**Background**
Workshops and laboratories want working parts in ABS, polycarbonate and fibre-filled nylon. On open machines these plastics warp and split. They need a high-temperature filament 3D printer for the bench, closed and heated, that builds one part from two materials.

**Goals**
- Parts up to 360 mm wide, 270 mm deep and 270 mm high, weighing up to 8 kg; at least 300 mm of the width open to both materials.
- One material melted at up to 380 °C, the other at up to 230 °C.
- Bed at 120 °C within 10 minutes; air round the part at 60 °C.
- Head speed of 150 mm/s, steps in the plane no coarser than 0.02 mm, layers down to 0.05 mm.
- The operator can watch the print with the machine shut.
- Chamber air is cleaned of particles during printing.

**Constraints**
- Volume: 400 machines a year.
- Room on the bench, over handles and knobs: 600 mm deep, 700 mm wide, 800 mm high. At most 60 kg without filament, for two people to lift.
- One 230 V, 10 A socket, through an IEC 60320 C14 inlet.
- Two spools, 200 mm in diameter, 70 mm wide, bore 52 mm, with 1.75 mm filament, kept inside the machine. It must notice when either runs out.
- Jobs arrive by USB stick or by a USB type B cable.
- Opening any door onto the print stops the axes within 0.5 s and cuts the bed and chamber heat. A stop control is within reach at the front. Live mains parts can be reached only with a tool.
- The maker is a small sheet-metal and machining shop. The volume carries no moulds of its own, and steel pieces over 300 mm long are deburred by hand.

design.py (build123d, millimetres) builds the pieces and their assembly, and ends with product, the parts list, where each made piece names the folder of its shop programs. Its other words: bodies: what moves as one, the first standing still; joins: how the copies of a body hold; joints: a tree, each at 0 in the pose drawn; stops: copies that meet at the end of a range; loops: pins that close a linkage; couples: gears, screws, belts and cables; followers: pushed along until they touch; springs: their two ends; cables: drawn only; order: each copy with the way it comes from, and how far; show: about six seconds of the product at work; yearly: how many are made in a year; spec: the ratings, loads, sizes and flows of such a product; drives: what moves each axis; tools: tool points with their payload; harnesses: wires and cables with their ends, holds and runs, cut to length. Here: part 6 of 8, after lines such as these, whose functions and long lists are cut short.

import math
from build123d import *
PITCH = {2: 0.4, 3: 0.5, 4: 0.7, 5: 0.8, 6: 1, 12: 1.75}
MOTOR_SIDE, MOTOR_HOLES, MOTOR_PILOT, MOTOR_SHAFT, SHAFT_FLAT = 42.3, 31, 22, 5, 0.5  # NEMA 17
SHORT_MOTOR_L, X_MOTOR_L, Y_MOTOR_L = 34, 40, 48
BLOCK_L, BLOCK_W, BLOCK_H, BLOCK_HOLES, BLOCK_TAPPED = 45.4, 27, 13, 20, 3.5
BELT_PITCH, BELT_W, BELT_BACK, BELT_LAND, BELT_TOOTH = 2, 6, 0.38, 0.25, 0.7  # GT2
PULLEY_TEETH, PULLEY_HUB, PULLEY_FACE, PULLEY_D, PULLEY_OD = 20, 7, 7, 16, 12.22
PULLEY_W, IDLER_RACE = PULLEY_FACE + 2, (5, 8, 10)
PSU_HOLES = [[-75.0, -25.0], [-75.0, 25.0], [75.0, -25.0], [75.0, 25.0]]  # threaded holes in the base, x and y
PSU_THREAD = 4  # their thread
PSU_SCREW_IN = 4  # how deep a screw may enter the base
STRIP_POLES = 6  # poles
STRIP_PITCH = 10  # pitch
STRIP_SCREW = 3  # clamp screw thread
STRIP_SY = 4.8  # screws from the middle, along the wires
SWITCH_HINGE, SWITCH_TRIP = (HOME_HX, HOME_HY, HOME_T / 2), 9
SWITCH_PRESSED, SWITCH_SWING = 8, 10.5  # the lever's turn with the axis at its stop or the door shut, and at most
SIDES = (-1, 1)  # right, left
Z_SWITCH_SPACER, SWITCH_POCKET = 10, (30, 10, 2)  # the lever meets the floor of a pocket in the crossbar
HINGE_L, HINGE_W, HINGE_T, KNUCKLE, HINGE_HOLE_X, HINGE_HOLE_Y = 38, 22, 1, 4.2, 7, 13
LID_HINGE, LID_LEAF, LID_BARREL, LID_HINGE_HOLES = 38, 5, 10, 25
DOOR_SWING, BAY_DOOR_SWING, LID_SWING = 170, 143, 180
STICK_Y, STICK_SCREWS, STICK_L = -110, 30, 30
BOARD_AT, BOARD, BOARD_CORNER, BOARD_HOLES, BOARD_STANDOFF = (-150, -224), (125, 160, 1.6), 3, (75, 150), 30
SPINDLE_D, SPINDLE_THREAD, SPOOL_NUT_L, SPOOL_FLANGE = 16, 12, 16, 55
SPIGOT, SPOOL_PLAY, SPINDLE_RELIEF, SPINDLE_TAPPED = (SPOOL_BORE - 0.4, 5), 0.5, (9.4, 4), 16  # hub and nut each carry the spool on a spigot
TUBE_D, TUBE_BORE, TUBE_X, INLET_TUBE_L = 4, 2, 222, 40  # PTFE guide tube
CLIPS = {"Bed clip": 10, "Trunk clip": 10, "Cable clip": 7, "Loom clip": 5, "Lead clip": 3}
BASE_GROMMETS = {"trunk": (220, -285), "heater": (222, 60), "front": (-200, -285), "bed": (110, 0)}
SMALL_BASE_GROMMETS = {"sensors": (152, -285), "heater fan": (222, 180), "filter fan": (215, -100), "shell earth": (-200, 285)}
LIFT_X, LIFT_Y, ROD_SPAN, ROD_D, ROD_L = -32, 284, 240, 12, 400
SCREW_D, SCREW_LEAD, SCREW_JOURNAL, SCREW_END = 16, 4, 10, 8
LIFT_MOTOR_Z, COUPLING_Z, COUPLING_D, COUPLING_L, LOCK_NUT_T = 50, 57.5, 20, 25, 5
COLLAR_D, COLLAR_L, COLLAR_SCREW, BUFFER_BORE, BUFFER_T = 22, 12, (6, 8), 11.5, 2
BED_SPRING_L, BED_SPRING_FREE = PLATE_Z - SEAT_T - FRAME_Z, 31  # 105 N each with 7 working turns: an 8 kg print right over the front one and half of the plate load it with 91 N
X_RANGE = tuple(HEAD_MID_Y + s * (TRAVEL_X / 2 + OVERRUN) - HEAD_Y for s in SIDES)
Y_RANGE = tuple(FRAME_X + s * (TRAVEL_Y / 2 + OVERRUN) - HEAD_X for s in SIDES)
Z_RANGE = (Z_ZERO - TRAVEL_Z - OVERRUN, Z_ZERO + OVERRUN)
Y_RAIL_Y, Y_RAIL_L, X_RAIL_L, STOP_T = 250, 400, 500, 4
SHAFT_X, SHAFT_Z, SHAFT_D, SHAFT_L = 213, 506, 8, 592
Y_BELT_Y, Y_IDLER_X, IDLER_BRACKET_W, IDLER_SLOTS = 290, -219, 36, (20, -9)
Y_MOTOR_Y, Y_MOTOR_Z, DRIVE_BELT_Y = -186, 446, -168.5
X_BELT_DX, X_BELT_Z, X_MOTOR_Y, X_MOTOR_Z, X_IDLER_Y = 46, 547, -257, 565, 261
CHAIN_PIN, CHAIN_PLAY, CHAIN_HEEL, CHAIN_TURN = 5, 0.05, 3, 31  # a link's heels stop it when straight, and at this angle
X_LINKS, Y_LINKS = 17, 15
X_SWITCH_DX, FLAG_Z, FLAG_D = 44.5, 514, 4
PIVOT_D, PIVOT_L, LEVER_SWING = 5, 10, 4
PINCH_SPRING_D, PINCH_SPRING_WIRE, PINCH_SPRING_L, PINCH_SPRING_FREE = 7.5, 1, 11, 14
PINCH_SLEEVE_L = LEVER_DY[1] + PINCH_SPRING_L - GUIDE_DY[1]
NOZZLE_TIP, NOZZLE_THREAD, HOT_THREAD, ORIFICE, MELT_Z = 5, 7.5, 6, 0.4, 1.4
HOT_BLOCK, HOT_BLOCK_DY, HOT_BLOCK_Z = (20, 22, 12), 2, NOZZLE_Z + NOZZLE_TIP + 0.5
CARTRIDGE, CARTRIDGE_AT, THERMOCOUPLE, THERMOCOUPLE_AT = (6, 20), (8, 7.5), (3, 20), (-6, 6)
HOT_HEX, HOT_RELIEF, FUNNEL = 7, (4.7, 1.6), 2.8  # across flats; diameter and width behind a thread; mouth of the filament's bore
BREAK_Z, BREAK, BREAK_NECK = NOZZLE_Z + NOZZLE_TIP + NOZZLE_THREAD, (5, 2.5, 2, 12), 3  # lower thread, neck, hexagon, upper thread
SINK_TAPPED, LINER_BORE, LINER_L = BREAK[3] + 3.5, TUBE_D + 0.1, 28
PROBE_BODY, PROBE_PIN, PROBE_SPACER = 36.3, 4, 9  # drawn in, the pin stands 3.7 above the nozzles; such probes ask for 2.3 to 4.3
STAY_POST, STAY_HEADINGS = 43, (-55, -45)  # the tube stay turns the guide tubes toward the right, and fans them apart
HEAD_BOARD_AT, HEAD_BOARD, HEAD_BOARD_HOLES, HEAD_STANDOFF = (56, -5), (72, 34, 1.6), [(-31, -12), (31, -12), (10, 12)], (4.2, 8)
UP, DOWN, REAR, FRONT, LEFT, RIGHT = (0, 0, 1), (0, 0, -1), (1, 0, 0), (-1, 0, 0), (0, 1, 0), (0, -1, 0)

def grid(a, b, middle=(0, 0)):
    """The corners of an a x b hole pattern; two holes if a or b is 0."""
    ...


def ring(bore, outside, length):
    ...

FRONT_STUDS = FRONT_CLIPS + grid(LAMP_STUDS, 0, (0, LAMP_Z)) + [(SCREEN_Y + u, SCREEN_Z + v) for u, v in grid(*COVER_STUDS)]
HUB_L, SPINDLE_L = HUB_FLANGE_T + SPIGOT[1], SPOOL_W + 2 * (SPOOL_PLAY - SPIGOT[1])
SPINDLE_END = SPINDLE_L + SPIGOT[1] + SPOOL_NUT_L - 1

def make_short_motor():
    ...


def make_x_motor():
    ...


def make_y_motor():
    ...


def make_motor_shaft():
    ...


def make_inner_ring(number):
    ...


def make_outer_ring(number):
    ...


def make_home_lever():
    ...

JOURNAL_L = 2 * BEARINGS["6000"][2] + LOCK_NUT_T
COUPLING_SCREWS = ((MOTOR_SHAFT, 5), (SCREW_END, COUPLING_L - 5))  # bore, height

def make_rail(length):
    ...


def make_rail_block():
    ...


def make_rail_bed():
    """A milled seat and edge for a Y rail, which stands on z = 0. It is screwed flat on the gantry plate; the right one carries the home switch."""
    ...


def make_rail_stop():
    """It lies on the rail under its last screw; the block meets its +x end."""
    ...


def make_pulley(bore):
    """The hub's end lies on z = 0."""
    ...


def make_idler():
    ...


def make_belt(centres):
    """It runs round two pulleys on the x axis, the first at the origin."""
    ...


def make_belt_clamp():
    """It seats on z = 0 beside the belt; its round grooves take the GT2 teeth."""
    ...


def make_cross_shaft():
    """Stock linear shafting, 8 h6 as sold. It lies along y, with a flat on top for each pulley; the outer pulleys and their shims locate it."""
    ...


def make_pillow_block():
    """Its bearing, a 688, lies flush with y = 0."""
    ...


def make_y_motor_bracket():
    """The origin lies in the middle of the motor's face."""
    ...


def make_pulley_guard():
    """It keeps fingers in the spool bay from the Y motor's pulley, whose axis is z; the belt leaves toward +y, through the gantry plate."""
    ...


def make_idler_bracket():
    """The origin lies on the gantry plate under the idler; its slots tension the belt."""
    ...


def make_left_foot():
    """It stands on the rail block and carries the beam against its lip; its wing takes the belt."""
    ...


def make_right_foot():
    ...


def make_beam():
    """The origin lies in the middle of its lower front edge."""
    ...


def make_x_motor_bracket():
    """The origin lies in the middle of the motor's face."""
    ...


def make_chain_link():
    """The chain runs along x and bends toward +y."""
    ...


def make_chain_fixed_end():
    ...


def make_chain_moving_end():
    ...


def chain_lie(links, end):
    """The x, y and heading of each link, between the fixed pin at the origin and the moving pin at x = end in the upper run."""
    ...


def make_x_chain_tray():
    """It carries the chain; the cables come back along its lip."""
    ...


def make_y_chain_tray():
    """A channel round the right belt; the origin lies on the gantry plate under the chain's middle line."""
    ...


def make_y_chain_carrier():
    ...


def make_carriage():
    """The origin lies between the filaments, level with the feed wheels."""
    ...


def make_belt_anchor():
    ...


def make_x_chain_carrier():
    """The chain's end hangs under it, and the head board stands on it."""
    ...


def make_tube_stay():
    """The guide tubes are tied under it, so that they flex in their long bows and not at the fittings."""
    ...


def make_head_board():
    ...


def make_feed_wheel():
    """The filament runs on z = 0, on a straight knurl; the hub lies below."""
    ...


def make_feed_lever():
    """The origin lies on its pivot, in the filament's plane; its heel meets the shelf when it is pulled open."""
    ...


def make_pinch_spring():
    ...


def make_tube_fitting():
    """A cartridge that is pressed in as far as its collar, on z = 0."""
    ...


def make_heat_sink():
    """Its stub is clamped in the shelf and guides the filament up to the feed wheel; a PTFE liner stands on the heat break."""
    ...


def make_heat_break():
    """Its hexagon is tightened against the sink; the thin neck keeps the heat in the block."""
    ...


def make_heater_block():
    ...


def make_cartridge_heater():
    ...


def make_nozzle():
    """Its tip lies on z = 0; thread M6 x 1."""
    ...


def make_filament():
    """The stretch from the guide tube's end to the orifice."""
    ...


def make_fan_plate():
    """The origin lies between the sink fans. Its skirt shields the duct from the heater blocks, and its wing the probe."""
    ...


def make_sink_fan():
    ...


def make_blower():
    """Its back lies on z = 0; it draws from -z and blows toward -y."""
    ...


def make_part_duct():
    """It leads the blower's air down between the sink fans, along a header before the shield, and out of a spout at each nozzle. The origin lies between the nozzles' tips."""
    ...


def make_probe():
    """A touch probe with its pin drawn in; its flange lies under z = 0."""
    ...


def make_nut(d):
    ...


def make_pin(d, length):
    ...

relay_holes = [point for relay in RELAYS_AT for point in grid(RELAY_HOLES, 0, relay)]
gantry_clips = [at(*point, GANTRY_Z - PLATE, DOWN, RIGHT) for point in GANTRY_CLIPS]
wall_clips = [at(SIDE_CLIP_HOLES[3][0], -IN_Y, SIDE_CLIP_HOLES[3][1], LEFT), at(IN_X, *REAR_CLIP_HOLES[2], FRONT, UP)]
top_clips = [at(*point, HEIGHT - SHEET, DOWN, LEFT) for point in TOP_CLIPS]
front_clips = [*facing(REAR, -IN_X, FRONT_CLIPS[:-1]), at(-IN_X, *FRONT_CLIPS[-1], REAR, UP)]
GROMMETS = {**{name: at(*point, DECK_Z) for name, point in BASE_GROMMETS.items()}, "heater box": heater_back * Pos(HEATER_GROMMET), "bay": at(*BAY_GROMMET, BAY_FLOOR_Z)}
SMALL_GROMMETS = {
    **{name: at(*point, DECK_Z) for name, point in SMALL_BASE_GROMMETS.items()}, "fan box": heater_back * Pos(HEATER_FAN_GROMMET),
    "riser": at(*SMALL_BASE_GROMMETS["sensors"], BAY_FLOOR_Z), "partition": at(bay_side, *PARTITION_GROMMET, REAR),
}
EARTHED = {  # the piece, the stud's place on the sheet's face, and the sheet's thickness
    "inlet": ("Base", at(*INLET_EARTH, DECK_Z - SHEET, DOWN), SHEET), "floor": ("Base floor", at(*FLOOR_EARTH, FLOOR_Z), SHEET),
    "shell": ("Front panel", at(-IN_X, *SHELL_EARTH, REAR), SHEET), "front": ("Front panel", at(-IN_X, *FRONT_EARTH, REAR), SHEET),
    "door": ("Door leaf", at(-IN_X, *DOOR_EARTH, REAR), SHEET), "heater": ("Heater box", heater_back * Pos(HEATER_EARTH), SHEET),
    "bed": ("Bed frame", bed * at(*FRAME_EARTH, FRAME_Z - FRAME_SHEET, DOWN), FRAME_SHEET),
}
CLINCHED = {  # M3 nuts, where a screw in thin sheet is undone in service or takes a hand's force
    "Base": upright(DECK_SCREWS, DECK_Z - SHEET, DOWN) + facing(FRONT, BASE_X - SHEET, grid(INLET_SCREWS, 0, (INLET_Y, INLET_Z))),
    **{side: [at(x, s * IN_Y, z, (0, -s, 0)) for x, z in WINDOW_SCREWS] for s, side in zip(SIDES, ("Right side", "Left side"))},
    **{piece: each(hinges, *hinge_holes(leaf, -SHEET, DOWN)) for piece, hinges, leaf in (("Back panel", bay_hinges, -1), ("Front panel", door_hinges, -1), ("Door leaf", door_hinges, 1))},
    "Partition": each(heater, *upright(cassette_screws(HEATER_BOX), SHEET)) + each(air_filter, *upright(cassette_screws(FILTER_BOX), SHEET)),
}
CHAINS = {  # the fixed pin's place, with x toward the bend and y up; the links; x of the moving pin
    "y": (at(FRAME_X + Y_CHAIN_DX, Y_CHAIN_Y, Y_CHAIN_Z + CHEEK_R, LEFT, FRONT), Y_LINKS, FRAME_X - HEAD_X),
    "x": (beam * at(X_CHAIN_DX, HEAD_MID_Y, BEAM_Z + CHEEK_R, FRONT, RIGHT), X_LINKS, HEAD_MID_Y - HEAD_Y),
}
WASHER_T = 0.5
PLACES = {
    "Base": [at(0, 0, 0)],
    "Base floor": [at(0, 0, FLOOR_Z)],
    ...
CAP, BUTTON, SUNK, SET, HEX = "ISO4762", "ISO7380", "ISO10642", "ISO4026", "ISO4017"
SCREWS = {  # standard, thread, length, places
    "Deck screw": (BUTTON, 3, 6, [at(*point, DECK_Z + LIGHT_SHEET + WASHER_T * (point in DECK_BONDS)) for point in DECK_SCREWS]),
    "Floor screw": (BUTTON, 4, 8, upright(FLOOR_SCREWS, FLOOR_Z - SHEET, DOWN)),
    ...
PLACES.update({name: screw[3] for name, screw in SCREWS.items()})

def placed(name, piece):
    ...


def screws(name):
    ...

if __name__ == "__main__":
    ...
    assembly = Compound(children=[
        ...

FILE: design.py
        *placed("Home switch lever", make_home_lever()),  # Home switch lever
        *placed("Switch spacer", ring(2.2, 5, Z_SWITCH_SPACER)),  # Switch spacer
        *placed("Switch nut", make_nut(2)),  # Switch nut
        *placed("Rail bed", make_rail_bed()),  # Rail bed
        *placed("Y rail", make_rail(Y_RAIL_L)),  # Y rail
        *placed("Y block", make_rail_block()),  # Y block
        *placed("X rail", make_rail(X_RAIL_L)),  # X rail
        *placed("X block", make_rail_block()),  # X block
        *placed("Rail stop", make_rail_stop()),  # Rail stop
        *placed("Cross shaft", make_cross_shaft()),  # Cross shaft
        *placed("Pillow block", make_pillow_block()),  # Pillow block
        *placed("Shaft bearing inner", make_inner_ring("688")),  # Shaft bearing inner
        *placed("Shaft bearing outer", make_outer_ring("688")),  # Shaft bearing outer
        *placed("Shaft shim", ring(SHAFT_D + 0.1, 10.5, 1)),  # Shaft shim
        *placed("Shaft pulley", make_pulley(SHAFT_D)),  # Shaft pulley
        *placed("Y motor", make_y_motor()),  # Y motor
        *placed("Y motor shaft", make_motor_shaft()),  # Y motor shaft
        *placed("Y motor bracket", make_y_motor_bracket()),  # Y motor bracket
        *placed("Pulley guard", make_pulley_guard()),  # Pulley guard
        *placed("Motor pulley", make_pulley(MOTOR_SHAFT)),  # Motor pulley
        *placed("Drive belt", make_belt(SHAFT_Z - Y_MOTOR_Z)),  # Drive belt
        *placed("Y belt", make_belt(SHAFT_X - Y_IDLER_X)),  # Y belt
        *placed("Idler bracket", make_idler_bracket()),  # Idler bracket
        *placed("Idler", make_idler()),  # Idler
        *placed("Idler race", ring(*IDLER_RACE)),  # Idler race
        *placed("Idler spacer", ring(5.2, 8, 2)),  # Idler spacer
        *placed("Belt clamp", make_belt_clamp()),  # Belt clamp
        *placed("Right foot", make_right_foot()),  # Right foot
        *placed("Left foot", make_left_foot()),  # Left foot
        *placed("Beam", make_beam()),  # Beam
        *placed("X motor", make_x_motor()),  # X motor
        *placed("X motor shaft", make_motor_shaft()),  # X motor shaft
        *placed("X motor bracket", make_x_motor_bracket()),  # X motor bracket
        *placed("X belt", make_belt(X_IDLER_Y - X_MOTOR_Y)),  # X belt
        *placed("X chain tray", make_x_chain_tray()),  # X chain tray
        *placed("X chain carrier", make_x_chain_carrier()),  # X chain carrier
        *placed("Stay post", ring(3.2, 6, STAY_POST)),  # Stay post
        *placed("Tube stay", make_tube_stay()),  # Tube stay
        *placed("Y chain tray", make_y_chain_tray()),  # Y chain tray
        *placed("Y chain carrier", make_y_chain_carrier()),  # Y chain carrier
        *placed("Drag chain fixed end", make_chain_fixed_end()),  # Drag chain fixed end
        *placed("Drag chain link", make_chain_link()),  # Drag chain link
        *placed("Drag chain moving end", make_chain_moving_end()),  # Drag chain moving end
        *placed("Carriage", make_carriage()),  # Carriage
        *placed("Switch pin", make_pin(FLAG_D, 28)),  # Switch pin
        *placed("Belt anchor", make_belt_anchor()),  # Belt anchor
        *placed("Head standoff", ring(3, *HEAD_STANDOFF)),  # Head standoff
        *placed("Head board", make_head_board()),  # Head board
        *placed("Feed motor", make_short_motor()),  # Feed motor
        *placed("Feed motor shaft", make_motor_shaft()),  # Feed motor shaft
        *placed("Feed wheel", make_feed_wheel()),  # Feed wheel
        *placed("Feed lever", make_feed_lever()),  # Feed lever
        *placed("Pivot sleeve", ring(3.2, PIVOT_D, PIVOT_L)),  # Pivot sleeve
        *placed("Pinch sleeve", ring(3.2, PIVOT_D, PINCH_SLEEVE_L)),  # Pinch sleeve
        *placed("Feeder washer", ring(3.2, 7, WASHER_T)),  # Feeder washer
        *placed("Roller inner", make_inner_ring("623")),  # Roller inner
        *placed("Roller outer", make_outer_ring("623")),  # Roller outer
        *placed("Pinch spring", make_pinch_spring()),  # Pinch spring
        *placed("Tube fitting", make_tube_fitting()),  # Tube fitting
        *placed("Filament", make_filament()),  # Filament
        *placed("Heat sink", make_heat_sink()),  # Heat sink
        *placed("Sink liner", ring(TUBE_BORE, TUBE_D, LINER_L)),  # Sink liner
        *placed("Heat break", make_heat_break()),  # Heat break
        *placed("Copper heater block", make_heater_block()),  # Copper heater block
        *placed("Aluminium heater block", make_heater_block()),  # Aluminium heater block
        *placed("Steel nozzle", make_nozzle()),  # Steel nozzle
        *placed("Brass nozzle", make_nozzle()),  # Brass nozzle
        *placed("Cartridge heater", make_cartridge_heater()),  # Cartridge heater
        *placed("Thermocouple", make_pin(*THERMOCOUPLE)),  # Thermocouple
        *placed("Fan plate", make_fan_plate()),  # Fan plate
        *placed("Sink fan", make_sink_fan()),  # Sink fan
        *placed("Part blower", make_blower()),  # Part blower
        *placed("Part duct", make_part_duct()),  # Part duct
        *placed("Probe", make_probe()),  # Probe
        *placed("Probe spacer", ring(3.2, 6, PROBE_SPACER)),  # Probe spacer
        *screws("Deck screw"),  # Deck screw
        *screws("Floor screw"),  # Floor screw
        *screws("Rubber foot screw"),  # Rubber foot screw
        *screws("Inlet screw"),  # Inlet screw
        *screws("Supply screw"),  # Supply screw
        *screws("Relay screw"),  # Relay screw
        *screws("Power relay screw"),  # Power relay screw
        *screws("Strip screw"),  # Strip screw
        *screws("Terminal screw"),  # Terminal screw
        *screws("Board screw"),  # Board screw
        *screws("Standoff screw"),  # Standoff screw
        *screws("Socket screw"),  # Socket screw
        *screws("Fan screw"),  # Fan screw
        *screws("Shell screw"),  # Shell screw
        *screws("Pane screw"),  # Pane screw
        *screws("Hinge screw"),  # Hinge screw
        *screws("Door hinge screw"),  # Door hinge screw
        *screws("Spool door screw"),  # Spool door screw
        *screws("Door pane screw"),  # Door pane screw
        *screws("Lid handle screw"),  # Lid handle screw
        *screws("Door handle screw"),  # Door handle screw
        *screws("Lid hinge screw"),  # Lid hinge screw
        *screws("Spindle screw"),  # Spindle screw
        *screws("Sensor screw"),  # Sensor screw
        *screws("Sensor bracket screw"),  # Sensor bracket screw
        *screws("Saddle screw"),  # Saddle screw
        *screws("Clip screw"),  # Clip screw
        *screws("Inner clip screw"),  # Inner clip screw
        *screws("Door switch screw"),  # Door switch screw
        *screws("Plate earth screw"),  # Plate earth screw
        *screws("Element screw"),  # Element screw
        *screws("Box screw"),  # Box screw
        *screws("Cassette screw"),  # Cassette screw
        *screws("Filter fan screw"),  # Filter fan screw
        *screws("Lift motor screw"),  # Lift motor screw
        *screws("Coupling screw"),  # Coupling screw
        *screws("Thrust block screw"),  # Thrust block screw
        *screws("Bearing cap screw"),  # Bearing cap screw
        *screws("Top housing screw"),  # Top housing screw
        *screws("Holder screw"),  # Holder screw
        *screws("Holder set screw"),  # Holder set screw
        *screws("Collar screw"),  # Collar screw
        *screws("Ball nut screw"),  # Ball nut screw
        *screws("Bush screw"),  # Bush screw
        *screws("Hanger screw"),  # Hanger screw
        *screws("Levelling screw"),  # Levelling screw
        *screws("Z switch screw"),  # Z switch screw
        *screws("Switch screw"),  # Switch screw
        *screws("Rail bed screw"),  # Rail bed screw
        *screws("Y rail screw"),  # Y rail screw
        *screws("X rail screw"),  # X rail screw
        *screws("Stop screw"),  # Stop screw
        *screws("Pillow screw"),  # Pillow screw
        *screws("Shaft pulley screw"),  # Shaft pulley screw
        *screws("Motor pulley screw"),  # Motor pulley screw
        *screws("Y motor screw"),  # Y motor screw
        *screws("Guard screw"),  # Guard screw
        *screws("Y bracket screw"),  # Y bracket screw
        *screws("Idler bracket screw"),  # Idler bracket screw
        *screws("Y idler screw"),  # Y idler screw
        *screws("X idler screw"),  # X idler screw
        *screws("Clamp screw"),  # Clamp screw
        *screws("Foot screw"),  # Foot screw
        *screws("Beam screw"),  # Beam screw
        *screws("X motor screw"),  # X motor screw
        *screws("X bracket screw"),  # X bracket screw
        *screws("X tray screw"),  # X tray screw
        *screws("Y tray screw"),  # Y tray screw
        *screws("Chain screw"),  # Chain screw
        *screws("Carrier screw"),  # Carrier screw
        *screws("Stay screw"),  # Stay screw
        *screws("Head board screw"),  # Head board screw
        *screws("Carriage screw"),  # Carriage screw
        *screws("Anchor screw"),  # Anchor screw
        *screws("Feed motor screw"),  # Feed motor screw
        *screws("Wheel screw"),  # Wheel screw
        *screws("Pivot screw"),  # Pivot screw
        *screws("Roller screw"),  # Roller screw
        *screws("Pinch screw"),  # Pinch screw
        *screws("Sink screw"),  # Sink screw
        *screws("Block screw"),  # Block screw
        *screws("Fan plate screw"),  # Fan plate screw
        *screws("Duct screw"),  # Duct screw
        *screws("Sink fan screw"),  # Sink fan screw
        *screws("Blower screw"),  # Blower screw
        *screws("Probe screw"),  # Probe screw
    ])


# ======== Product


def every(*names):
    """All copies of these pieces."""
    return [f"{name}-{k + 1}" for name in names for k in range(len(PLACES[name]))]


def share(k, of, *names):
    """The k-th of several equal lots of these pieces' copies, counted from 0."""
    return [copy for name in names for lot in [len(PLACES[name]) // of] for copy in every(name)[k * lot:(k + 1) * lot]]


def place_of(copy):
    name, _, number = copy.rpartition("-")
    return PLACES[name][int(number) - 1]


def earth_of(point):
    """An earthing point's stud, its nut, and the nut over the lug."""
    return [f"{name}-{list(EARTHED).index(point) + 1}" for name in ("Earth stud", "Earth nut", "Lug nut")]


def nuts_in(piece):
    return [f"Small clinch nut-{k}" for k, name in enumerate((name for name, places in CLINCHED.items() for _ in places), 1) if name == piece]


def grommet(way):
    name, ways = ("Grommet", GROMMETS) if way in GROMMETS else ("Small grommet", SMALL_GROMMETS)
    return f"{name}-{list(ways).index(way) + 1}"


def clips_at(places):
    return [copy for place in places for copy in every(*CLIPS) if place_of(copy) is place]


def fixing_of(clip):
    return min(every("Clip screw", "Inner clip screw", "Stud nut"), key=lambda copy: math.dist(point_of(copy), point_of(clip)))


def point_of(copy, local=(0, 0, 0)):
    return [round(v, 3) for v in (place_of(copy) * Pos(local)).position]


def axis_of(copy, sign=1):
    return [sign * round(v) for v in place_of(copy).z_axis.direction]


def made(name, material, finish, **more):
    return {name: {"folder": name.lower().replace(" ", "_"), "material": material, "finish": finish, **more}}


def bought(name, material, finish, grams, **more):
    return {"bought": name, "material": material, "finish": finish, "grams": grams, **more}


def threads(points, d, start, end, male=False, pitch=None):
    return [{"male": male, "d": d, "pitch": pitch or PITCH[d], "from": [x, y, start], "to": [x, y, end]} for x, y in points]


def set_screw_threads(ways, d, bore, outside, z):
    return [{"male": False, "d": d, "pitch": PITCH[d], "from": [x * bore / 2, y * bore / 2, z], "to": [x * outside / 2, y * outside / 2, z]} for x, y, _ in ways]


def motor(name, length, torque, grams, shaft=24):
    unit = f"NEMA stepper motor 17, 42 x {length}, D shaft 5 x {shaft}, {torque} N m, 24 V drive, class H"
    return {name: bought(unit, "steel", "black paint", grams, threads=threads(grid(MOTOR_HOLES, MOTOR_HOLES), 3, 0, -4.5)), f"{name} shaft": bought(unit, "stainless steel 303", "ground steel", 8)}


def rail(axis, length):
    unit = f"profile rail and carriage miniature 12, long, {length} long, 3.72 kN"
    return {f"{axis} rail": bought(unit, "bearing steel", "ground steel", 0.65 * length),
            f"{axis} block": bought(unit, "bearing steel", "ground steel", 54, threads=threads(grid(BLOCK_HOLES, BLOCK_HOLES), 3, BLOCK_H, BLOCK_H - BLOCK_TAPPED))}


def pulley(bore, grams):
    return bought(f"timing pulley GT2, 20 teeth, 6 mm belt, bore {bore}", "aluminium 6061", "aluminium", grams, threads=set_screw_threads([REAR, LEFT], 3, bore, PULLEY_D, PULLEY_HUB / 2))


def belt(centres, form):
    long = 2 * centres + PULLEY_TEETH * BELT_PITCH
    return bought(f"timing belt round-tooth 2 mm, 6 wide, {form}, {long} long, {long // BELT_PITCH} teeth", "rubber EPDM", "black rubber", round(long / 130, 1), flexible=True)


def put(copies, *moves):
    """A step of the order; the moves lead from the copies' place outward."""
    step = {"put": [copies] if isinstance(copies, str) else copies}
    return {**step, "path": [list(move) for move in moves]} if moves else step


def drawn_out(copy, travel=None, sign=1):
    """The move that takes a copy out along its own axis: a screw by its length, anything else by travel."""
    return tuple(v * (travel or SCREWS[copy.rpartition("-")[0]][2] + 2) for v in axis_of(copy, sign))


def lots(copies, path_of):
    """One step for all copies that come the same way."""
    ways = {}
    for copy in [copies] if isinstance(copies, str) else copies:
        ways.setdefault(tuple(move for move in path_of(copy) if any(move)), []).append(copy)
    return [put(lot, *moves) for moves, lot in ways.items()]

def along(copies, travel=None, sign=1, then=()):
    """Steps that bring each copy in along its own axis; then leads on outward."""
    return lots(copies, lambda copy: (drawn_out(copy, travel, sign), *then))


def by_lid(copies, rise=0):
    """Steps that bring screws in through the lid's opening and out to the gantry's sides."""
    def path_of(copy):
        x, y, _ = point_of(copy)
        return drawn_out(copy), (0, 0, rise), (0, -math.copysign(130, y), 0), (120 * ((x < -140) - (x > 115)), 0, 0), (0, 0, 250)

    return lots(copies, path_of)


def over_gantry(copies, travel=None):
    """Steps that bring small pieces in through the lid's opening and along under the top to the walls."""
    def path_of(copy):
        x, y, z = point_of(copy)
        return drawn_out(copy, travel), (0, 0, round(645 - z)), (0, round(-100 - y), 0), (round(-60 - x), 0, 0), (0, 0, 100)

    return lots(copies, path_of)


def earth_steps(*points):
    studs, nuts, _ = zip(*map(earth_of, points))
    return [*along(studs, 20, -1), *along(nuts, 20)]


def clip_steps(clips, travel, then=()):
    return [*along(clips, travel, then=then), *along([fixing_of(clip) for clip in clips], travel, then=then)]


def by_window(copies):
    """Steps that bring screws in through the side windows, under the crossbars."""
    def path_of(copy):
        x, y, _ = point_of(copy)
        return (0, 0, 30), (-math.copysign(110, x), 0, 0), (0, 0, 70), (0, math.copysign(100, y), 0)

    return lots(copies, path_of)


def rail_steps(rail_screws, block, aside, way_in):
    """The screws under the block go in first, while it is pushed aside."""
    covered = [copy for copy in rail_screws if math.dist(point_of(copy), point_of(block)) < BLOCK_L / 2 + 4]
    return [*[{**step, "aside": {block: aside}} for step in way_in(covered)], *way_in([copy for copy in rail_screws if copy not in covered])]


def group(name, steps, *moves):
    return [{"group": name, "steps": steps}, put(f"@{name}", *moves)]


def hinge(name, on, copy, local=(0, 0, 0), axis=None, **more):
    """A hinge that moves the body of the same name about a copy's axis."""
    return {"name": name, "type": "hinge", "on": on, "moves": name, "at": point_of(copy, local), "axis": axis or axis_of(copy), **more}


def links_of(axis):
    links = every("Drag chain link")
    return links[:Y_LINKS] if axis == "y" else links[Y_LINKS:]


def chain_bends(axis, travel=0):
    """The angle at each hinge of an axis's drag chain, once the axis has moved so far."""
    _, links, end = CHAINS[axis]
    headings = [0] + [heading for _, _, heading in chain_lie(links, end - travel)]
    return {f"{axis} link {k + 1}": headings[k + 1] - headings[k] for k in range(links)}


STEEL, ALUMINIUM, ACETAL = "steel DC01", "aluminium 6061-T6", "acetal (POM)"
WHITE, BLUE, BLACK, AMBER, GREY = "#dcdedb paint", "#2a5c86 paint", "black paint", "#8a4f28 clear", "#9a9a98 plastic"
AXIS = [(0, 0)]
HANDS = list(zip((0, 1), SIDES, ("right", "left")))
BALL_SCREW = "ball screw and nut 16 x 4, thread 370 long, 9.5 kN"
DRAG_CHAIN = "drag chain 10 x 15 inside, R 38, pitch 20, with end brackets"
BUTT_HINGE, LID_HINGES = "butt hinge 38 x 22 x 1, stainless", "torque hinge 38 x 39, 0.6 N m, for M4"  # the pair just balances the lid's 1.1 N m, so that it shuts without bending
SWITCH, IDLER = "subminiature microswitch with lever, 20 x 10, 5 A, solder", "toothed idler GT2, 20 teeth, 6 mm belt, on ball bearings, bore 5"
SUPPLY, STRIP = "enclosed power supply 24 V 200 W, 8.8 A, 215 x 115 x 30", "terminal strip, 6 poles, 4 mm2, 450 V, 32 A"
STRIP_CLAMPS = [((k + 0.5 - STRIP_POLES / 2) * STRIP_PITCH, s * STRIP_SY) for k in range(STRIP_POLES) for s in SIDES]
START_BUTTON = "panel push button 16, momentary, two poles, 250 V 5 A"
INTERLOCK = "subminiature microswitch with lever, 20 x 10, 10 A, solder"
BASE_CLIPPED, FRAME_CLIPPED, HEATER_CLIPPED = every("Bed clip", "Cable clip")
UNDER_GANTRY, TO_LID, UP_FRONT = clips_at(gantry_clips), clips_at(wall_clips + top_clips), clips_at(front_clips)
IN_FRONT, IN_TOP = every("Clinch stud")[:len(FRONT_STUDS)], every("Clinch stud")[len(FRONT_STUDS):]

pieces = {
    **made("Base", STEEL, BLUE), **made("Base floor", STEEL, BLUE), **made("Foot plate", STEEL, BLUE), **made("Floor lug", STEEL, BLUE), **made("Deck", STEEL, WHITE),
    **made("Right side", STEEL, WHITE), **made("Left side", STEEL, WHITE), **made("Back panel", STEEL, WHITE), **made("Front panel", STEEL, WHITE),
    **made("Sill", STEEL, WHITE), **made("Partition", STEEL, WHITE), **made("Bay floor", STEEL, WHITE), **made("Gantry plate", STEEL, WHITE),
    **made("Right sensor bracket", STEEL, WHITE), **made("Left sensor bracket", STEEL, WHITE), **made("Screen ledge", STEEL, WHITE), **made("Catch plate", STEEL, WHITE), **made("Door stop", STEEL, WHITE),
    **made("Door switch bracket", STEEL, WHITE), **made("Lid switch bracket", STEEL, WHITE), **made("Door leaf", STEEL, WHITE), **made("Screen cover", STEEL, WHITE),
    **made("Side pane", "acrylic", AMBER), **made("Spool door", "acrylic", AMBER), **made("Door pane", "acrylic", AMBER),
    **made("Lid", "acrylic", AMBER), **made("Hinge packer", "acrylic", AMBER), **made("Hinge backing", STEEL, "zinc steel"), **made("Handle", "stainless steel 304", "stainless steel"),
    **made("Spindle", ALUMINIUM, "aluminium", threads=threads(AXIS, SPINDLE_THREAD, SPINDLE_L + SPINDLE_RELIEF[1], SPINDLE_END, True)), **made("Spool hub", ALUMINIUM, "aluminium"),
    **made("Spool nut", ACETAL, GREY, threads=threads(AXIS, SPINDLE_THREAD, -SPIGOT[1], SPOOL_NUT_L)),
    **made("Heater plate", STEEL, "zinc steel"), **made("Heater box", STEEL, "zinc steel"), **made("Filter plate", STEEL, "zinc steel"), **made("Filter box", STEEL, "zinc steel"),
    **made("Controller", "FR4", "green plastic"), **made("Head board", "FR4", "green plastic"),
    **made("Lift motor bracket", STEEL, "zinc steel"), **made("Thrust block", ALUMINIUM, "aluminium"), **made("Bearing cap", STEEL, "zinc steel"),
    **made("Top housing", ALUMINIUM, "aluminium"), **made("Rod holder", ALUMINIUM, "aluminium"), **made("Crossbar", ALUMINIUM, "aluminium"),
    **made("Bed hanger", STEEL, BLUE), **made("Bed frame", STEEL, BLUE), **made("Bed spring", "spring steel", "blackened steel"),
    **made("Spring seat", "phenolic laminate", "dark brown plastic"), **made("Build plate", "aluminium tooling plate", BLACK), **made("Levelling nut", ALUMINIUM, "aluminium"),
    **made("Rail bed", ALUMINIUM, "aluminium"), **made("Rail stop", ACETAL, "black plastic"), **made("Cross shaft", "hardened shaft steel", "ground steel"), **made("Pillow block", ALUMINIUM, "aluminium"),
    **made("Y motor bracket", STEEL, BLACK), **made("Idler bracket", STEEL, BLACK), **made("X motor bracket", STEEL, BLACK),
    **made("Belt clamp", ALUMINIUM, "aluminium"), **made("Right foot", ALUMINIUM, "aluminium"), **made("Left foot", ALUMINIUM, "aluminium"), **made("Beam", ALUMINIUM, "aluminium"),
    **made("X chain tray", STEEL, BLACK), **made("X chain carrier", STEEL, BLACK), **made("Y chain tray", STEEL, BLACK), **made("Y chain carrier", STEEL, BLACK),
    **made("Tube stay", STEEL, BLACK), **made("Pulley guard", "PA12", "black plastic"),
    **made("Carriage", ALUMINIUM, "aluminium"), **made("Belt anchor", ALUMINIUM, "aluminium"), **made("Feed wheel", "stainless steel 420", "stainless steel"),
    **made("Feed lever", ALUMINIUM, "aluminium"), **made("Pinch spring", "spring steel", "blackened steel"),
    **made("Heat sink", ALUMINIUM, "aluminium", threads=threads(AXIS, HOT_THREAD, 0, BREAK[3] + 1.5)),
    **made("Heat break", "stainless steel 303", "stainless steel", threads=threads(AXIS, HOT_THREAD, 0, BREAK[0], True) + threads(AXIS, HOT_THREAD, sum(BREAK[:3]) + HOT_RELIEF[1], sum(BREAK), True)),
    **made("Copper heater block", "copper", "nickel", threads=threads(AXIS, HOT_THREAD, 0, HOT_BLOCK[2])),
    **made("Aluminium heater block", ALUMINIUM, "aluminium", threads=threads(AXIS, HOT_THREAD, 0, HOT_BLOCK[2])),
    **made("Steel nozzle", "stainless steel 420", "stainless steel", threads=threads(AXIS, HOT_THREAD, NOZZLE_TIP + HOT_RELIEF[1], NOZZLE_TIP + NOZZLE_THREAD, True)),
    **made("Brass nozzle", "brass C360", "brass", threads=threads(AXIS, HOT_THREAD, NOZZLE_TIP + HOT_RELIEF[1], NOZZLE_TIP + NOZZLE_THREAD, True)),
    **made("Fan plate", STEEL, "zinc steel"), **made("Part duct", "PA12", "black plastic"),

    **{name: {"bought": f"{standard} M{d}x{length}", "finish": "blackened steel" if standard == SET else "stainless steel"} for name, (standard, d, length, _) in SCREWS.items()},
    **dict.fromkeys(["Earth nut", "Element nut", "Thermistor nut"], {"bought": "ISO4032 M4"}),
    **dict.fromkeys(["Lug nut", "Fan nut", "Lid hinge nut"], {"bought": "ISO10511 M4"}),
    **dict.fromkeys(["Spool door nut", "Door pane nut"], {"bought": "ISO10511 M3"}),
    **{f"{name} {part}": {"bought": f"BEARING {number}"} for name, number in (("Fixed bearing", 6000), ("Top bearing", 608), ("Shaft bearing", 688), ("Roller", 623)) for part in ("inner", "outer")},
    **dict.fromkeys(["Clinch nut", "Top clinch nut", "Floor clinch nut"], {"bought": "CLINCH M4"}),
    "Switch nut": {"bought": "ISO4032 M2"}, "Earth stud": {"bought": "STUD M4x12"}, "Clinch stud": {"bought": "STUD M3x8"},
    "Stud nut": {"bought": "ISO4032 M3"}, "Small clinch nut": {"bought": "CLINCH M3"}, "Head standoff": {"bought": "STANDOFF M3x8"},
    "Feeder washer": {"bought": "ISO7089 M3"}, "Switch pin": {"bought": "ISO2338 4x28"},
    **dict.fromkeys(["Catch magnet", "Spool door magnet"], {"bought": "MAGNET 10x3"}), "Lid magnet": {"bought": "MAGNET 6x3"}, "Spool door pad": {"bought": "FOOT 10x1"},
    **motor("Lift motor", SHORT_MOTOR_L, 0.26, 220, 20), **motor("Feed motor", SHORT_MOTOR_L, 0.26, 220), **motor("X motor", X_MOTOR_L, 0.42, 280), **motor("Y motor", Y_MOTOR_L, 0.55, 360),
    **rail("X", X_RAIL_L), **rail("Y", Y_RAIL_L),
    "Motor pulley": pulley(MOTOR_SHAFT, 6), "Shaft pulley": pulley(SHAFT_D, 4.7),
    "Drive belt": belt(SHAFT_Z - Y_MOTOR_Z, "endless"),
    "Y belt": belt(SHAFT_X - Y_IDLER_X, "cut from the roll"), "X belt": belt(X_IDLER_Y - X_MOTOR_Y, "cut from the roll"),
    "Idler": bought(IDLER, "aluminium 6061", "aluminium", 4), "Idler race": bought(IDLER, "bearing steel", "ground steel", 2),
    "Ball screw": bought(BALL_SCREW, "bearing steel", "bright steel", 570, threads=threads(AXIS, SCREW_JOURNAL, -JOURNAL_L, LOCK_NUT_T + 1 - JOURNAL_L, True, 1)),
    "Ball nut": bought(BALL_SCREW, "bearing steel", "grey steel", 190),
    "Lock nut": bought("bearing lock nut M10 x 1, 14 across flats", "steel", "blackened steel", 4, threads=threads(AXIS, SCREW_JOURNAL, 0, LOCK_NUT_T, pitch=1)),
    "Coupling": bought("slit shaft coupling 20 x 25, bores 5 and 8", "aluminium 7075", "aluminium", 17, threads=[t for bore, z in COUPLING_SCREWS for t in set_screw_threads([REAR], 4, bore, COUPLING_D, z)]),
    "Guide rod": bought("hardened and ground shaft 12 h6 x 400", "bearing steel", "ground steel", 355),
    "Linear bush": bought("linear ball bush 12 x 21 x 57, long, square flange, 657 N", "bearing steel", "ground steel", 110),
    "Stop collar": bought("shaft collar DIN 705, 12 x 22 x 12", "steel", "zinc steel", 24, threads=set_screw_threads([LEFT], COLLAR_SCREW[0], ROD_D, COLLAR_D, COLLAR_L / 2)),
    "Buffer": bought("rubber washer 11.5 x 21 x 2", "rubber EPDM", "black rubber", 0.6),
    "Hanger spacer": bought("spacer sleeve 5.3 x 10 x 19", "aluminium 6061", "aluminium", 3),
    "Idler spacer": bought("spacer sleeve 5.2 x 8 x 2", "steel", "zinc steel", 0.5),
    "Probe spacer": bought("spacer sleeve 3.2 x 6 x 9", "aluminium 6061", "aluminium", 0.5),
    "Stay post": bought("spacer sleeve 3.2 x 6 x 43", "aluminium 6061", "aluminium", 2.4),
    "Switch spacer": bought("spacer sleeve 2.2 x 5 x 10", "aluminium 6061", "aluminium", 0.4),
    "Pivot sleeve": bought("spacer sleeve 3.2 x 5 x 10", "brass", "brass", 1),
    "Pinch sleeve": bought("spacer sleeve 3.2 x 5 x 18", "brass", "brass", 1.8),
    "Sink liner": bought("PTFE tube 4 x 2, 28 long", "PTFE", "white plastic", 0.6),
    "Shaft shim": bought("shim ring 8 x 10.5 x 1", "steel", "bright steel", 0.3),
    **dict.fromkeys(["Holder washer", "Housing washer"], bought("thick washer 4.3 x 10 x 1.5, hardened", "steel C45", "blackened steel", 0.8)),
    "Rubber foot": bought("rubber foot 24 x 13, screwed, with a moulded-in steel washer for M4, 70 Shore A", "rubber NBR", "black rubber", 7),
    **{f"Drag chain {part}": bought(DRAG_CHAIN, "pa6 glass filled", "black plastic", grams) for part, grams in (("fixed end", 4.5), ("link", 4), ("moving end", 4.7))},
    "Hinge fixed leaf": bought(BUTT_HINGE, "stainless steel 304", "stainless steel", 5), "Hinge moving leaf": bought(BUTT_HINGE, "stainless steel 304", "stainless steel", 4),
    "Lid hinge fixed leaf": bought(LID_HINGES, "zinc die-cast", "chrome", 28), "Lid hinge moving leaf": bought(LID_HINGES, "zinc die-cast", "chrome", 24),
    "Grip": bought("snap-in recessed pull 95 x 45 for 1.5 mm sheet", "ABS", GREY, 35),
    "Grille": bought("snap-in round vent 40 for a 34 mm hole", "ABS", GREY, 4),
    "Hot sign": bought("warning sign hot surface, ISO 7010 W017, 40 wide, self-adhesive", "PC", "#f2c200 plastic", 0.4),
    "Grommet": bought("rubber grommet for a 20 mm hole, 20 x 15, 1.5 mm panel", "silicone", "black rubber", 2),
    "Small grommet": bought("rubber grommet for a 14 mm hole, 14 x 10, 1.5 mm panel", "silicone", "black rubber", 1.2),
    "Gantry grommet": bought("nylon snap bush for a 20 mm hole, bore 16, 3 mm panel", "PA6", "black plastic", 1.3),
    **dict.fromkeys(["Tube grommet", "Switch grommet"], bought("nylon snap bush for an 8 mm hole, bore 5, 3 mm panel", "PA6", "black plastic", 0.4)),
    **{name: bought(f"nylon P-clip {d} mm, 10 wide, M3, heat-stabilised", "PA6", "black plastic", round(0.4 + 0.05 * d, 1)) for name, d in CLIPS.items()},
    "Tube saddle": bought("nylon saddle clamp 4 mm, two holes 18 apart, M3", "PA6", "black plastic", 0.6),
    "Inlet tube": bought("PTFE tube 4 x 2, 40 long", "PTFE", "white plastic", 0.8),
    **dict.fromkeys(["Earth washer", "Deck washer"], bought("toothed washer DIN 6798 A, M3", "stainless steel 304", "stainless steel", 0.1)),
    "Lamp": bought("LED bar lamp 24 V 4 W, corner profile 14 x 14 x 300, for 85 C", "aluminium", "white plastic", 55),
    "Chamber thermistor": bought("NTC thermistor air probe 100k, stud M4, with lead", "stainless steel 304", "stainless steel", 3, threads=threads(AXIS, 4, 0, -6, True)),
    "Spool": bought("spool 200 x 70 with 1 kg of 1.75 mm filament", "ABS", "dark grey plastic", 1200, prop=True),
    "Filament": bought("filament 1.75 mm", "ABS", "#b8232a plastic", 0.3),
    "Sample print": bought("printed model on its raft, the printer's work", "ABS", "#b8232a plastic", 60, prop=True),
    "Print support": bought("printed break-away support, the printer's work", "ABS", "dark grey plastic", 40, prop=True),
    "Tube fitting": bought("push-in cartridge fitting, 4 mm tube, for an 8 mm bore, all metal", "brass", "nickel", 4),
    "Filter": bought("HEPA and carbon filter cartridge 106 x 72 x 28", "card", "white plastic", 45),
    "Filter gasket": bought("self-adhesive EPDM foam strip 5 x 3", "foam rubber", "black rubber", 0.7),
    "Mains inlet": bought("IEC appliance inlet C14, 250 V 10 A, with fuse, screwed, 6.3 mm tabs", "PA6", "dark grey plastic", 18),
    "Power supply": bought(SUPPLY, "aluminium", "aluminium", 660, threads=threads(PSU_HOLES, PSU_THREAD, 0, PSU_SCREW_IN)), "Power supply cover": bought(SUPPLY, "PC", "clear", 2.6),
    "Solid state relay": bought("solid state relay 25 A, 24 to 380 V AC, control 3 to 32 V DC", "PBT", "white plastic", 103),
    "Power relay": bought("power relay, two poles, 250 V 30 A, coil 24 V 2 W, flanged", "PBT", "black plastic", 86),
    "Lever terminal": bought("lever terminal, 5 ways joined, 4 mm2, 450 V, 32 A, in a screwed carrier", "PC", "grey plastic", 9),
    "Terminal strip": bought(STRIP, "PA6", "white plastic", 9.1),
    "Terminal strip tubes": bought(STRIP, "brass", "brass", 10.2, threads=threads(STRIP_CLAMPS, STRIP_SCREW, 5.65, 6.275)),
    "Terminal strip screws": bought(STRIP, "zinc steel", "zinc steel", 3.9, threads=threads(STRIP_CLAMPS, STRIP_SCREW, 5.65, 11.9, True)),
    "Board standoff": bought("hexagon standoff M3 x 30, tapped at both ends", "brass", "brass", 6, threads=threads(AXIS, 3, 0, 7) + threads(AXIS, 3, BOARD_STANDOFF, BOARD_STANDOFF - 7)),
    "USB socket": bought("USB type B socket, angled, for a board", "brass", "nickel", 4),
    "Stick socket": bought("USB type A panel socket with lead", "PVC", "black plastic", 12, threads=threads(grid(STICK_SCREWS, 0), 3, 0, -8)),
    "Start button": bought(START_BUTTON, "stainless steel 304", "stainless steel", 14, threads=threads(AXIS, 16, 0, -16, True, 1)),
    "Stop button": bought("emergency stop button 16, mushroom 30, latching, one opening contact, 250 V 3 A", "PA6", "#c0281e plastic", 16, threads=threads(AXIS, 16, 0, -16, True, 1)),
    "Button nut": bought("panel nut M16 x 1", "brass", "nickel", 3, threads=threads(AXIS, 16, 0, 3, pitch=1)),
    "Touch screen": bought("4.3 inch serial touch screen 5 V 1.5 W, with self-adhesive rim", "glass", "black plastic", 80),
    "Fan": bought("axial fan 60 x 60 x 25, 24 V 2 W, 38 m3/h", "PBT", "black plastic", 64),
    "Chamber fan": bought("axial fan 60 x 60 x 25, 24 V 7 W, 76 m3/h, 240 Pa, for 85 C", "PBT", "black plastic", 90),
    "Sink fan": bought("axial fan 30 x 30 x 10, 24 V 1.5 W", "PBT", "black plastic", 8),
    "Part blower": bought("radial fan 40 x 40 x 10, 24 V 2 W", "PBT", "black plastic", 13),
    "Chamber element": bought("finned PTC air heater 230 V 900 W, insulated, with thermostat and thermal fuse", "aluminium", "aluminium", 190),
    "Heater mat": bought("self-adhesive silicone heater mat 280 x 400, 230 V 1000 W, with thermistor, thermostat and thermal fuse", "silicone", "black rubber", 290),
    "Build sheet": bought("self-adhesive PEI build sheet 330 x 420 x 0.5", "PEI", "black plastic", 88),
    "Cartridge heater": bought("cartridge heater 6 x 20, 24 V 50 W, for 500 C", "stainless steel 304", "stainless steel", 4),
    "Thermocouple": bought("thermocouple type K in a sleeve 3 x 20", "stainless steel 304", "stainless steel", 1),
    "Probe": bought("bed levelling touch probe 5 V", "PC", "white plastic", 10),
    "Run-out sensor": bought("filament run-out switch with ports for 4 mm tube", "ABS", GREY, 10),
    "Home switch": bought(SWITCH, "PBT", "black plastic", 1.3), "Home switch terminals": bought(SWITCH, "brass", "silver-plated", 0.28),
    "Home switch lever": bought(SWITCH, "stainless steel 301", "stainless steel", 0.15),
    "Door switch": bought(INTERLOCK, "PBT", "black plastic", 1.3), "Door switch terminals": bought(INTERLOCK, "brass", "silver-plated", 0.28),
    "Door switch lever": bought(INTERLOCK, "stainless steel 301", "stainless steel", 0.15),
}

bodies = {
    "frame": ["Base-1"],
    "bed": every("Crossbar", "Ball nut", "Ball nut screw", "Linear bush", "Bush screw", "Hanger spacer", "Hanger screw", "Bed hanger", "Bed frame", "Bed spring", "Spring seat",
                 "Levelling screw", "Levelling nut", "Build plate", "Heater mat", "Build sheet", "Earth washer", "Plate earth screw", "Sample print", "Print support")
    + earth_of("bed") + [FRAME_CLIPPED, fixing_of(FRAME_CLIPPED)],
    "beam": every("Beam", "Y block", "Right foot", "Left foot", "Foot screw", "Beam screw", "X rail", "X rail screw", "X motor", "X motor bracket", "X motor screw", "X bracket screw",
                  "X belt", "Idler spacer", "X idler screw", "X chain tray", "X tray screw", "Y chain carrier", "Carrier screw")
    + share(2, 3, "Rail stop", "Stop screw", "Idler race", "Home switch", "Home switch terminals") + share(0, 3, "Belt clamp", "Clamp screw") + share(1, 3, "Belt clamp", "Clamp screw")
    + share(1, 2, "Switch screw", "Drag chain fixed end") + share(0, 2, "Drag chain moving end") + every("Chain screw")[2:6],
    "head": every("Carriage", "X block", "Carriage screw", "Switch pin", "Belt anchor", "Anchor screw", "X chain carrier", "Feed motor", "Feed motor screw", "Pivot sleeve", "Pivot screw",
                  "Feeder washer", "Pinch spring", "Pinch sleeve", "Pinch screw", "Tube fitting", "Filament", "Heat sink", "Sink liner", "Sink screw", "Heat break", "Copper heater block", "Aluminium heater block",
                  "Steel nozzle", "Brass nozzle", "Cartridge heater", "Thermocouple", "Block screw", "Fan plate", "Fan plate screw", "Sink fan", "Sink fan screw", "Part blower",
                  "Blower screw", "Part duct", "Duct screw", "Probe", "Probe spacer", "Probe screw", "Head standoff", "Head board", "Head board screw", "Stay post", "Tube stay", "Stay screw")
    + share(2, 3, "Belt clamp", "Clamp screw") + share(1, 2, "Drag chain moving end") + every("Chain screw")[6:],
    "cross shaft": every("Cross shaft", "Shaft bearing inner", "Shaft shim", "Shaft pulley", "Shaft pulley screw"),
    "y motor": ["Y motor shaft-1"] + share(0, 2, "Motor pulley", "Motor pulley screw"),
    "x motor": ["X motor shaft-1"] + share(1, 2, "Motor pulley", "Motor pulley screw"),
    "x idler": ["Idler-3"],
    **{f"{axis} switch": [f"Home switch lever-{k + 1}"] for k, axis in enumerate("zyx")},
    "front door": every("Door leaf", "Door pane", "Door pane screw", "Door pane nut", "Door hinge screw", "Door handle screw") + ["Handle-2", "Hot sign-1"] + share(2, 3, "Hinge moving leaf") + earth_of("door") + nuts_in("Door leaf"),
    "door switch": ["Door switch lever-1"],
    "lid switch": ["Door switch lever-2"],
    "lid": every("Lid", "Lid hinge moving leaf", "Lid handle screw", "Hinge backing", "Lid hinge nut", "Lid magnet") + ["Handle-1", "Hot sign-2"] + share(0, 2, "Lid hinge screw"),
}
joints = [
    {"name": "z axis", "type": "slide", "on": "frame", "moves": "bed", "at": point_of("Linear bush-1"), "axis": UP, "range": Z_RANGE},
    {"name": "y axis", "type": "slide", "on": "frame", "moves": "beam", "at": point_of("Y block-1"), "axis": REAR, "range": Y_RANGE},
    {"name": "x axis", "type": "slide", "on": "beam", "moves": "head", "at": point_of("X block-1"), "axis": LEFT, "range": X_RANGE},
    hinge("cross shaft", "frame", "Shaft pulley-2"), hinge("y motor", "frame", "Motor pulley-1"),
    hinge("x motor", "beam", "Motor pulley-2"), hinge("x idler", "beam", "Idler-3", axis=DOWN),
    *[hinge(f"{axis} switch", on, f"Home switch-{k + 1}", SWITCH_HINGE, axis_of(f"Home switch-{k + 1}", -1), range=[0, SWITCH_SWING]) for k, (axis, on) in enumerate(zip("zyx", ("frame", "frame", "beam")))],
    *[hinge(name, "frame", copy, SWITCH_HINGE, axis_of(copy, -1), range=[-SWITCH_PRESSED, SWITCH_SWING - SWITCH_PRESSED]) for name, copy in zip(("door switch", "lid switch"), every("Door switch"))],
    hinge("front door", "frame", "Hinge fixed leaf-5", (0, 0, KNUCKLE / 2), DOWN, range=[0, DOOR_SWING], holds_by=["Catch magnet-1", "Door leaf-1"]),
    hinge("lid", "frame", "Lid hinge fixed leaf-1", (0, 0, LID_BARREL / 2), LEFT, range=[0, LID_SWING], holds_by=["Lid hinge fixed leaf-1", "Lid hinge moving leaf-1"]),
]
end_stops = [
    {"joint": "z axis", "at": Z_RANGE[0], "between": ["Linear bush-1", "Buffer-1"]}, {"joint": "z axis", "at": Z_RANGE[1], "between": ["Linear bush-1", "Stop collar-1"]},
    {"joint": "y axis", "at": Y_RANGE[0], "between": ["Y block-1", "Rail stop-1"]}, {"joint": "y axis", "at": Y_RANGE[1], "between": ["Y block-1", "Rail stop-2"]},
    {"joint": "x axis", "at": X_RANGE[0], "between": ["X block-1", "Rail stop-5"]}, {"joint": "x axis", "at": X_RANGE[1], "between": ["X block-1", "Rail stop-6"]},
    {"joint": "front door", "at": 0, "between": ["Door leaf-1", "Door stop-1"]}, {"joint": "lid", "at": 0, "between": ["Lid-1", "Back panel-1"]},
]
BELT_RATIO = 360 / (PULLEY_TEETH * BELT_PITCH)  # degrees a millimetre: 12.5 micrometres a microstep
couples = [
    {"follows": "cross shaft", "drive": "y axis", "ratio": -BELT_RATIO, "between": ["Shaft pulley-1", "Belt clamp-1"], "belt": "Y belt-1"},
    {"follows": "y motor", "drive": "cross shaft", "between": ["Motor pulley-1", "Shaft pulley-2"], "belt": "Drive belt-1"},
    {"follows": "right idler", "drive": "cross shaft", "between": ["Idler-1", "Shaft pulley-1"], "belt": "Y belt-1"},
    {"follows": "left idler", "drive": "cross shaft", "between": ["Idler-2", "Shaft pulley-3"], "belt": "Y belt-2"},
    {"follows": "x motor", "drive": "x axis", "ratio": BELT_RATIO, "between": ["Motor pulley-2", "Belt clamp-3"], "belt": "X belt-1"},
    {"follows": "x idler", "drive": "x motor", "ratio": 1, "between": ["Idler-3", "Motor pulley-2"], "belt": "X belt-1"},
]
springs = [{"copy": copy, "from": ["bed", point_of(copy)], "to": ["bed", point_of(copy, (0, 0, BED_SPRING_L))]} for copy in every("Bed spring")]
joins = [
    *[[copy, "Base-1", "weld"] for copy in every("Foot plate", "Floor lug")],  # spot welds
    *[[nut, min(every("Foot plate", "Floor lug"), key=lambda copy: math.dist(point_of(copy), point_of(nut))), "press"] for nut in every("Floor clinch nut")],
    *[[side, panel, "weld"] for side in every("Right side", "Left side") for panel in every("Back panel", "Front panel")], ["Front panel-1", "Back panel-1", "weld"],  # TIG on the corners, ground
    *[[side, panel, "weld"] for side in every("Right side", "Left side") for panel in every("Partition", "Bay floor", "Gantry plate")],  # these and the next: spot welds on flanges, with a flat electrode on the skin
    *[[copy, wall, "weld"] for copy in every("Bay floor", "Gantry plate") for wall in every("Partition", "Back panel")],
    *[[copy, "Front panel-1", "weld"] for copy in every("Sill", "Catch plate", "Door stop", "Door switch bracket", "Screen ledge")], ["Lid switch bracket-1", "Back panel-1", "weld"],
    *[[copy, "Bed frame-1", "weld"] for copy in every("Bed hanger")],
    *[[copy, "Base-1", "press"] for copy in every("Clinch nut")[:-len(relay_holes)]],
    *[[copy, "Base floor-1", "press"] for copy in every("Clinch nut")[-len(relay_holes):]],
    *[[copy, f"{piece}-1", "press"] for piece in CLINCHED for copy in nuts_in(piece)],
    *[[earth_of(point)[0], f"{piece}-1", "press"] for point, (piece, _, _) in EARTHED.items()],
    *[[copy, "X chain carrier-1", "press"] for copy in every("Head standoff")],
    *[[copy, "Front panel-1", "press"] for copy in IN_FRONT],
    *[[tube, sensor, "press"] for tube, sensor in zip(every("Inlet tube"), every("Run-out sensor"))],  # a push-in collet grips each
    *[[copy, "Back panel-1", "press"] for copy in every("Top clinch nut") + IN_TOP],
    *[[copy, "Cross shaft-1", "glue"] for copy in every("Shaft bearing inner")],  # retaining compound keeps the rings from creeping on the h6 shaft
    ["Switch pin-1", "Carriage-1", "press"], ["USB socket-1", "Controller-1", "solder"],
    *[[f"Shaft bearing outer-{k}", f"Pillow block-{k}", "press"] for k in (1, 2, 3)],
    ["Grip-1", "Right side-1", "snap"], ["Grip-2", "Left side-1", "snap"], *[[copy, "Back panel-1", "snap"] for copy in every("Grille")],
    *[[copy, "Gantry plate-1", "snap"] for copy in every("Gantry grommet", "Tube grommet", "Switch grommet")],
    *[[copy, "Carriage-1", "press"] for copy in every("Tube fitting")],
    *[[copy, "Catch plate-1", "glue"] for copy in every("Catch magnet")], *[[copy, "Lid-1", "glue"] for copy in every("Lid magnet")],
    ["Hot sign-1", "Door leaf-1", "glue"], ["Hot sign-2", "Lid-1", "glue"],
    ["Filter gasket-1", "Filter plate-1", "glue"], ["Touch screen-1", "Front panel-1", "glue"], ["Build sheet-1", "Build plate-1", "glue"],
    ["Heater mat-1", "Build plate-1", "glue"],  # its own film, and a bead of RTV silicone all round its edge
    ["Sample print-1", "Build sheet-1", "rests"], ["Print support-1", "Sample print-1", "rests"],  # both stick where they were laid down
]
for k, s, hand in HANDS:
    n = k + 1
    bodies |= {
        f"{hand} screw": share(k, 2, "Ball screw", "Lock nut", "Fixed bearing inner", "Top bearing inner", "Coupling", "Coupling screw", "Lift motor shaft"),
        f"{hand} idler": [f"Idler-{n}"],
        f"{hand} feeder": share(k, 2, "Feed motor shaft", "Feed wheel", "Wheel screw"),
        f"{hand} lever": share(k, 2, "Feed lever", "Roller inner", "Roller screw"),
        f"{hand} roller": [f"Roller outer-{n}"],
        f"{hand} spool": [f"Spool-{n}"],
        f"{hand} spool door": share(k, 2, "Spool door", "Spool door magnet", "Spool door pad", "Spool door screw", "Spool door nut") + share(k, 3, "Hinge moving leaf"),
    }
    joints += [
        hinge(f"{hand} screw", "frame", f"Ball screw-{n}"), hinge(f"{hand} idler", "frame", f"Idler-{n}", axis=LEFT),
        hinge(f"{hand} feeder", "head", f"Feed wheel-{n}"), hinge(f"{hand} lever", "head", f"Pivot sleeve-{n}", range=[0, LEVER_SWING]),
        hinge(f"{hand} roller", f"{hand} lever", f"Roller outer-{n}"), hinge(f"{hand} spool", "frame", f"Spool-{n}"),
        hinge(f"{hand} spool door", "frame", f"Hinge fixed leaf-{2 * n}", (0, 0, KNUCKLE / 2), (0, 0, -s), range=[0, BAY_DOOR_SWING], holds_by=[f"Spool door magnet-{n}", "Back panel-1"]),
    ]
    end_stops += [{"joint": f"{hand} lever", "at": LEVER_SWING, "between": [f"Feed lever-{n}", "Carriage-1"]},
                  {"joint": f"{hand} spool door", "at": 0, "between": [f"Spool door pad-{n}", "Back panel-1"]}]
    couples += [{"follows": f"{hand} screw", "drive": "z axis", "ratio": -360 / SCREW_LEAD, "between": [f"Ball screw-{n}", f"Ball nut-{n}"], "unit": True}]
    springs += [{"copy": f"Pinch spring-{n}", "from": [f"{hand} lever", point_of(f"Pinch spring-{n}")], "to": ["head", point_of(f"Pinch spring-{n}", (0, 0, PINCH_SPRING_L))]}]
    joins += [[f"Top bearing inner-{n}", f"Ball screw-{n}", "press"], [f"Spool door magnet-{n}", f"Spool door-{n}", "glue"], [f"Spool door pad-{n}", f"Spool door magnet-{n}", "glue"]]
loops, bends_as_drawn = [], chain_bends("y") | chain_bends("x")
for axis, on, carrier, bracket in zip(CHAINS, ("frame", "beam"), ("beam", "head"), every("Drag chain moving end")):
    for link, (name, bend) in zip(links_of(axis), chain_bends(axis).items()):
        bodies[name] = [link]
        joints.append(hinge(name, on, link, range=[round(-bend, 3), round(CHAIN_TURN - bend, 3)], limp=True))
        on = name
    loops.append({"between": [on, carrier], "at": point_of(bracket), "axis": axis_of(bracket)})


def base_steps():
    return [
        put("Base-1"), put(every("Foot plate", "Floor lug"), (0, 0, -50)), *along(every("Clinch nut")[:-len(relay_holes)], 100), *along(nuts_in("Base"), 20, then=[(0, 0, -100)]),
        *lots(every("Floor clinch nut"), lambda nut: (drawn_out(nut, 10), (0, -math.copysign(40, point_of(nut)[1]), 0), (0, 0, -50))), *earth_steps("inlet"),
        *along([*map(grommet, BASE_GROMMETS | SMALL_BASE_GROMMETS), "Mains inlet-1", "Start button-1", "Stop button-1"], 100), *along(every("Inlet screw")),
        put(every("Button nut"), (70, 0, 0), (0, 0, 100)), put("Stick socket-1", (60, 0, 0), (0, 0, 100)), *along(every("Socket screw")),
        put("Fan-1", (0, 0, -100)), *along(share(0, 2, "Fan screw")), *along(share(0, 2, "Fan nut"), 10),
    ]


def lift_steps(k, s, hand):
    def its(*names):
        return share(k, 2, *names)

    upper, lower = ([f"Fixed bearing {part}-{2 * k + n}" for part in ("inner", "outer")] for n in (1, 2))
    return [
        *group(f"{hand} lift motor", [put(its("Lift motor", "Lift motor shaft")), *along(its("Lift motor bracket"), 40), *along(its("Lift motor screw")), *along(its("Coupling"), 40), *along(its("Coupling screw")[0])],
               (0, -s * 100, 0), (0, 0, 100)),
        *along(share(k, 4, "Rod holder"), 20), *along(share(k, 4, "Holder washer"), 20), *along(share(k, 4, "Holder screw")), *along(its("Guide rod"), 20), *along(share(k, 4, "Holder set screw")), *along(its("Buffer"), ROD_L),
        *group(f"{hand} lift", [
            put(its("Ball screw", "Ball nut")), *along(its("Top bearing inner", "Top bearing outer"), 20),
            *along(its("Crossbar"), 250, -1), *along(its("Ball nut screw")), *along(its("Linear bush"), 70), *along(its("Bush screw")),
            *along(its("Bearing cap"), 50, -1), *along(upper, 50, -1), *along(lower, 50, -1), *along(its("Lock nut"), 30, -1), *along(its("Thrust block"), 50, -1), *along(its("Bearing cap screw")),
        ], (0, 0, 450)),
        *along(its("Thrust block screw")), *along(its("Coupling screw")[1], 100, then=[(0, 0, 100)]), *along(its("Stop collar"), 50), *along(its("Collar screw")),
    ]
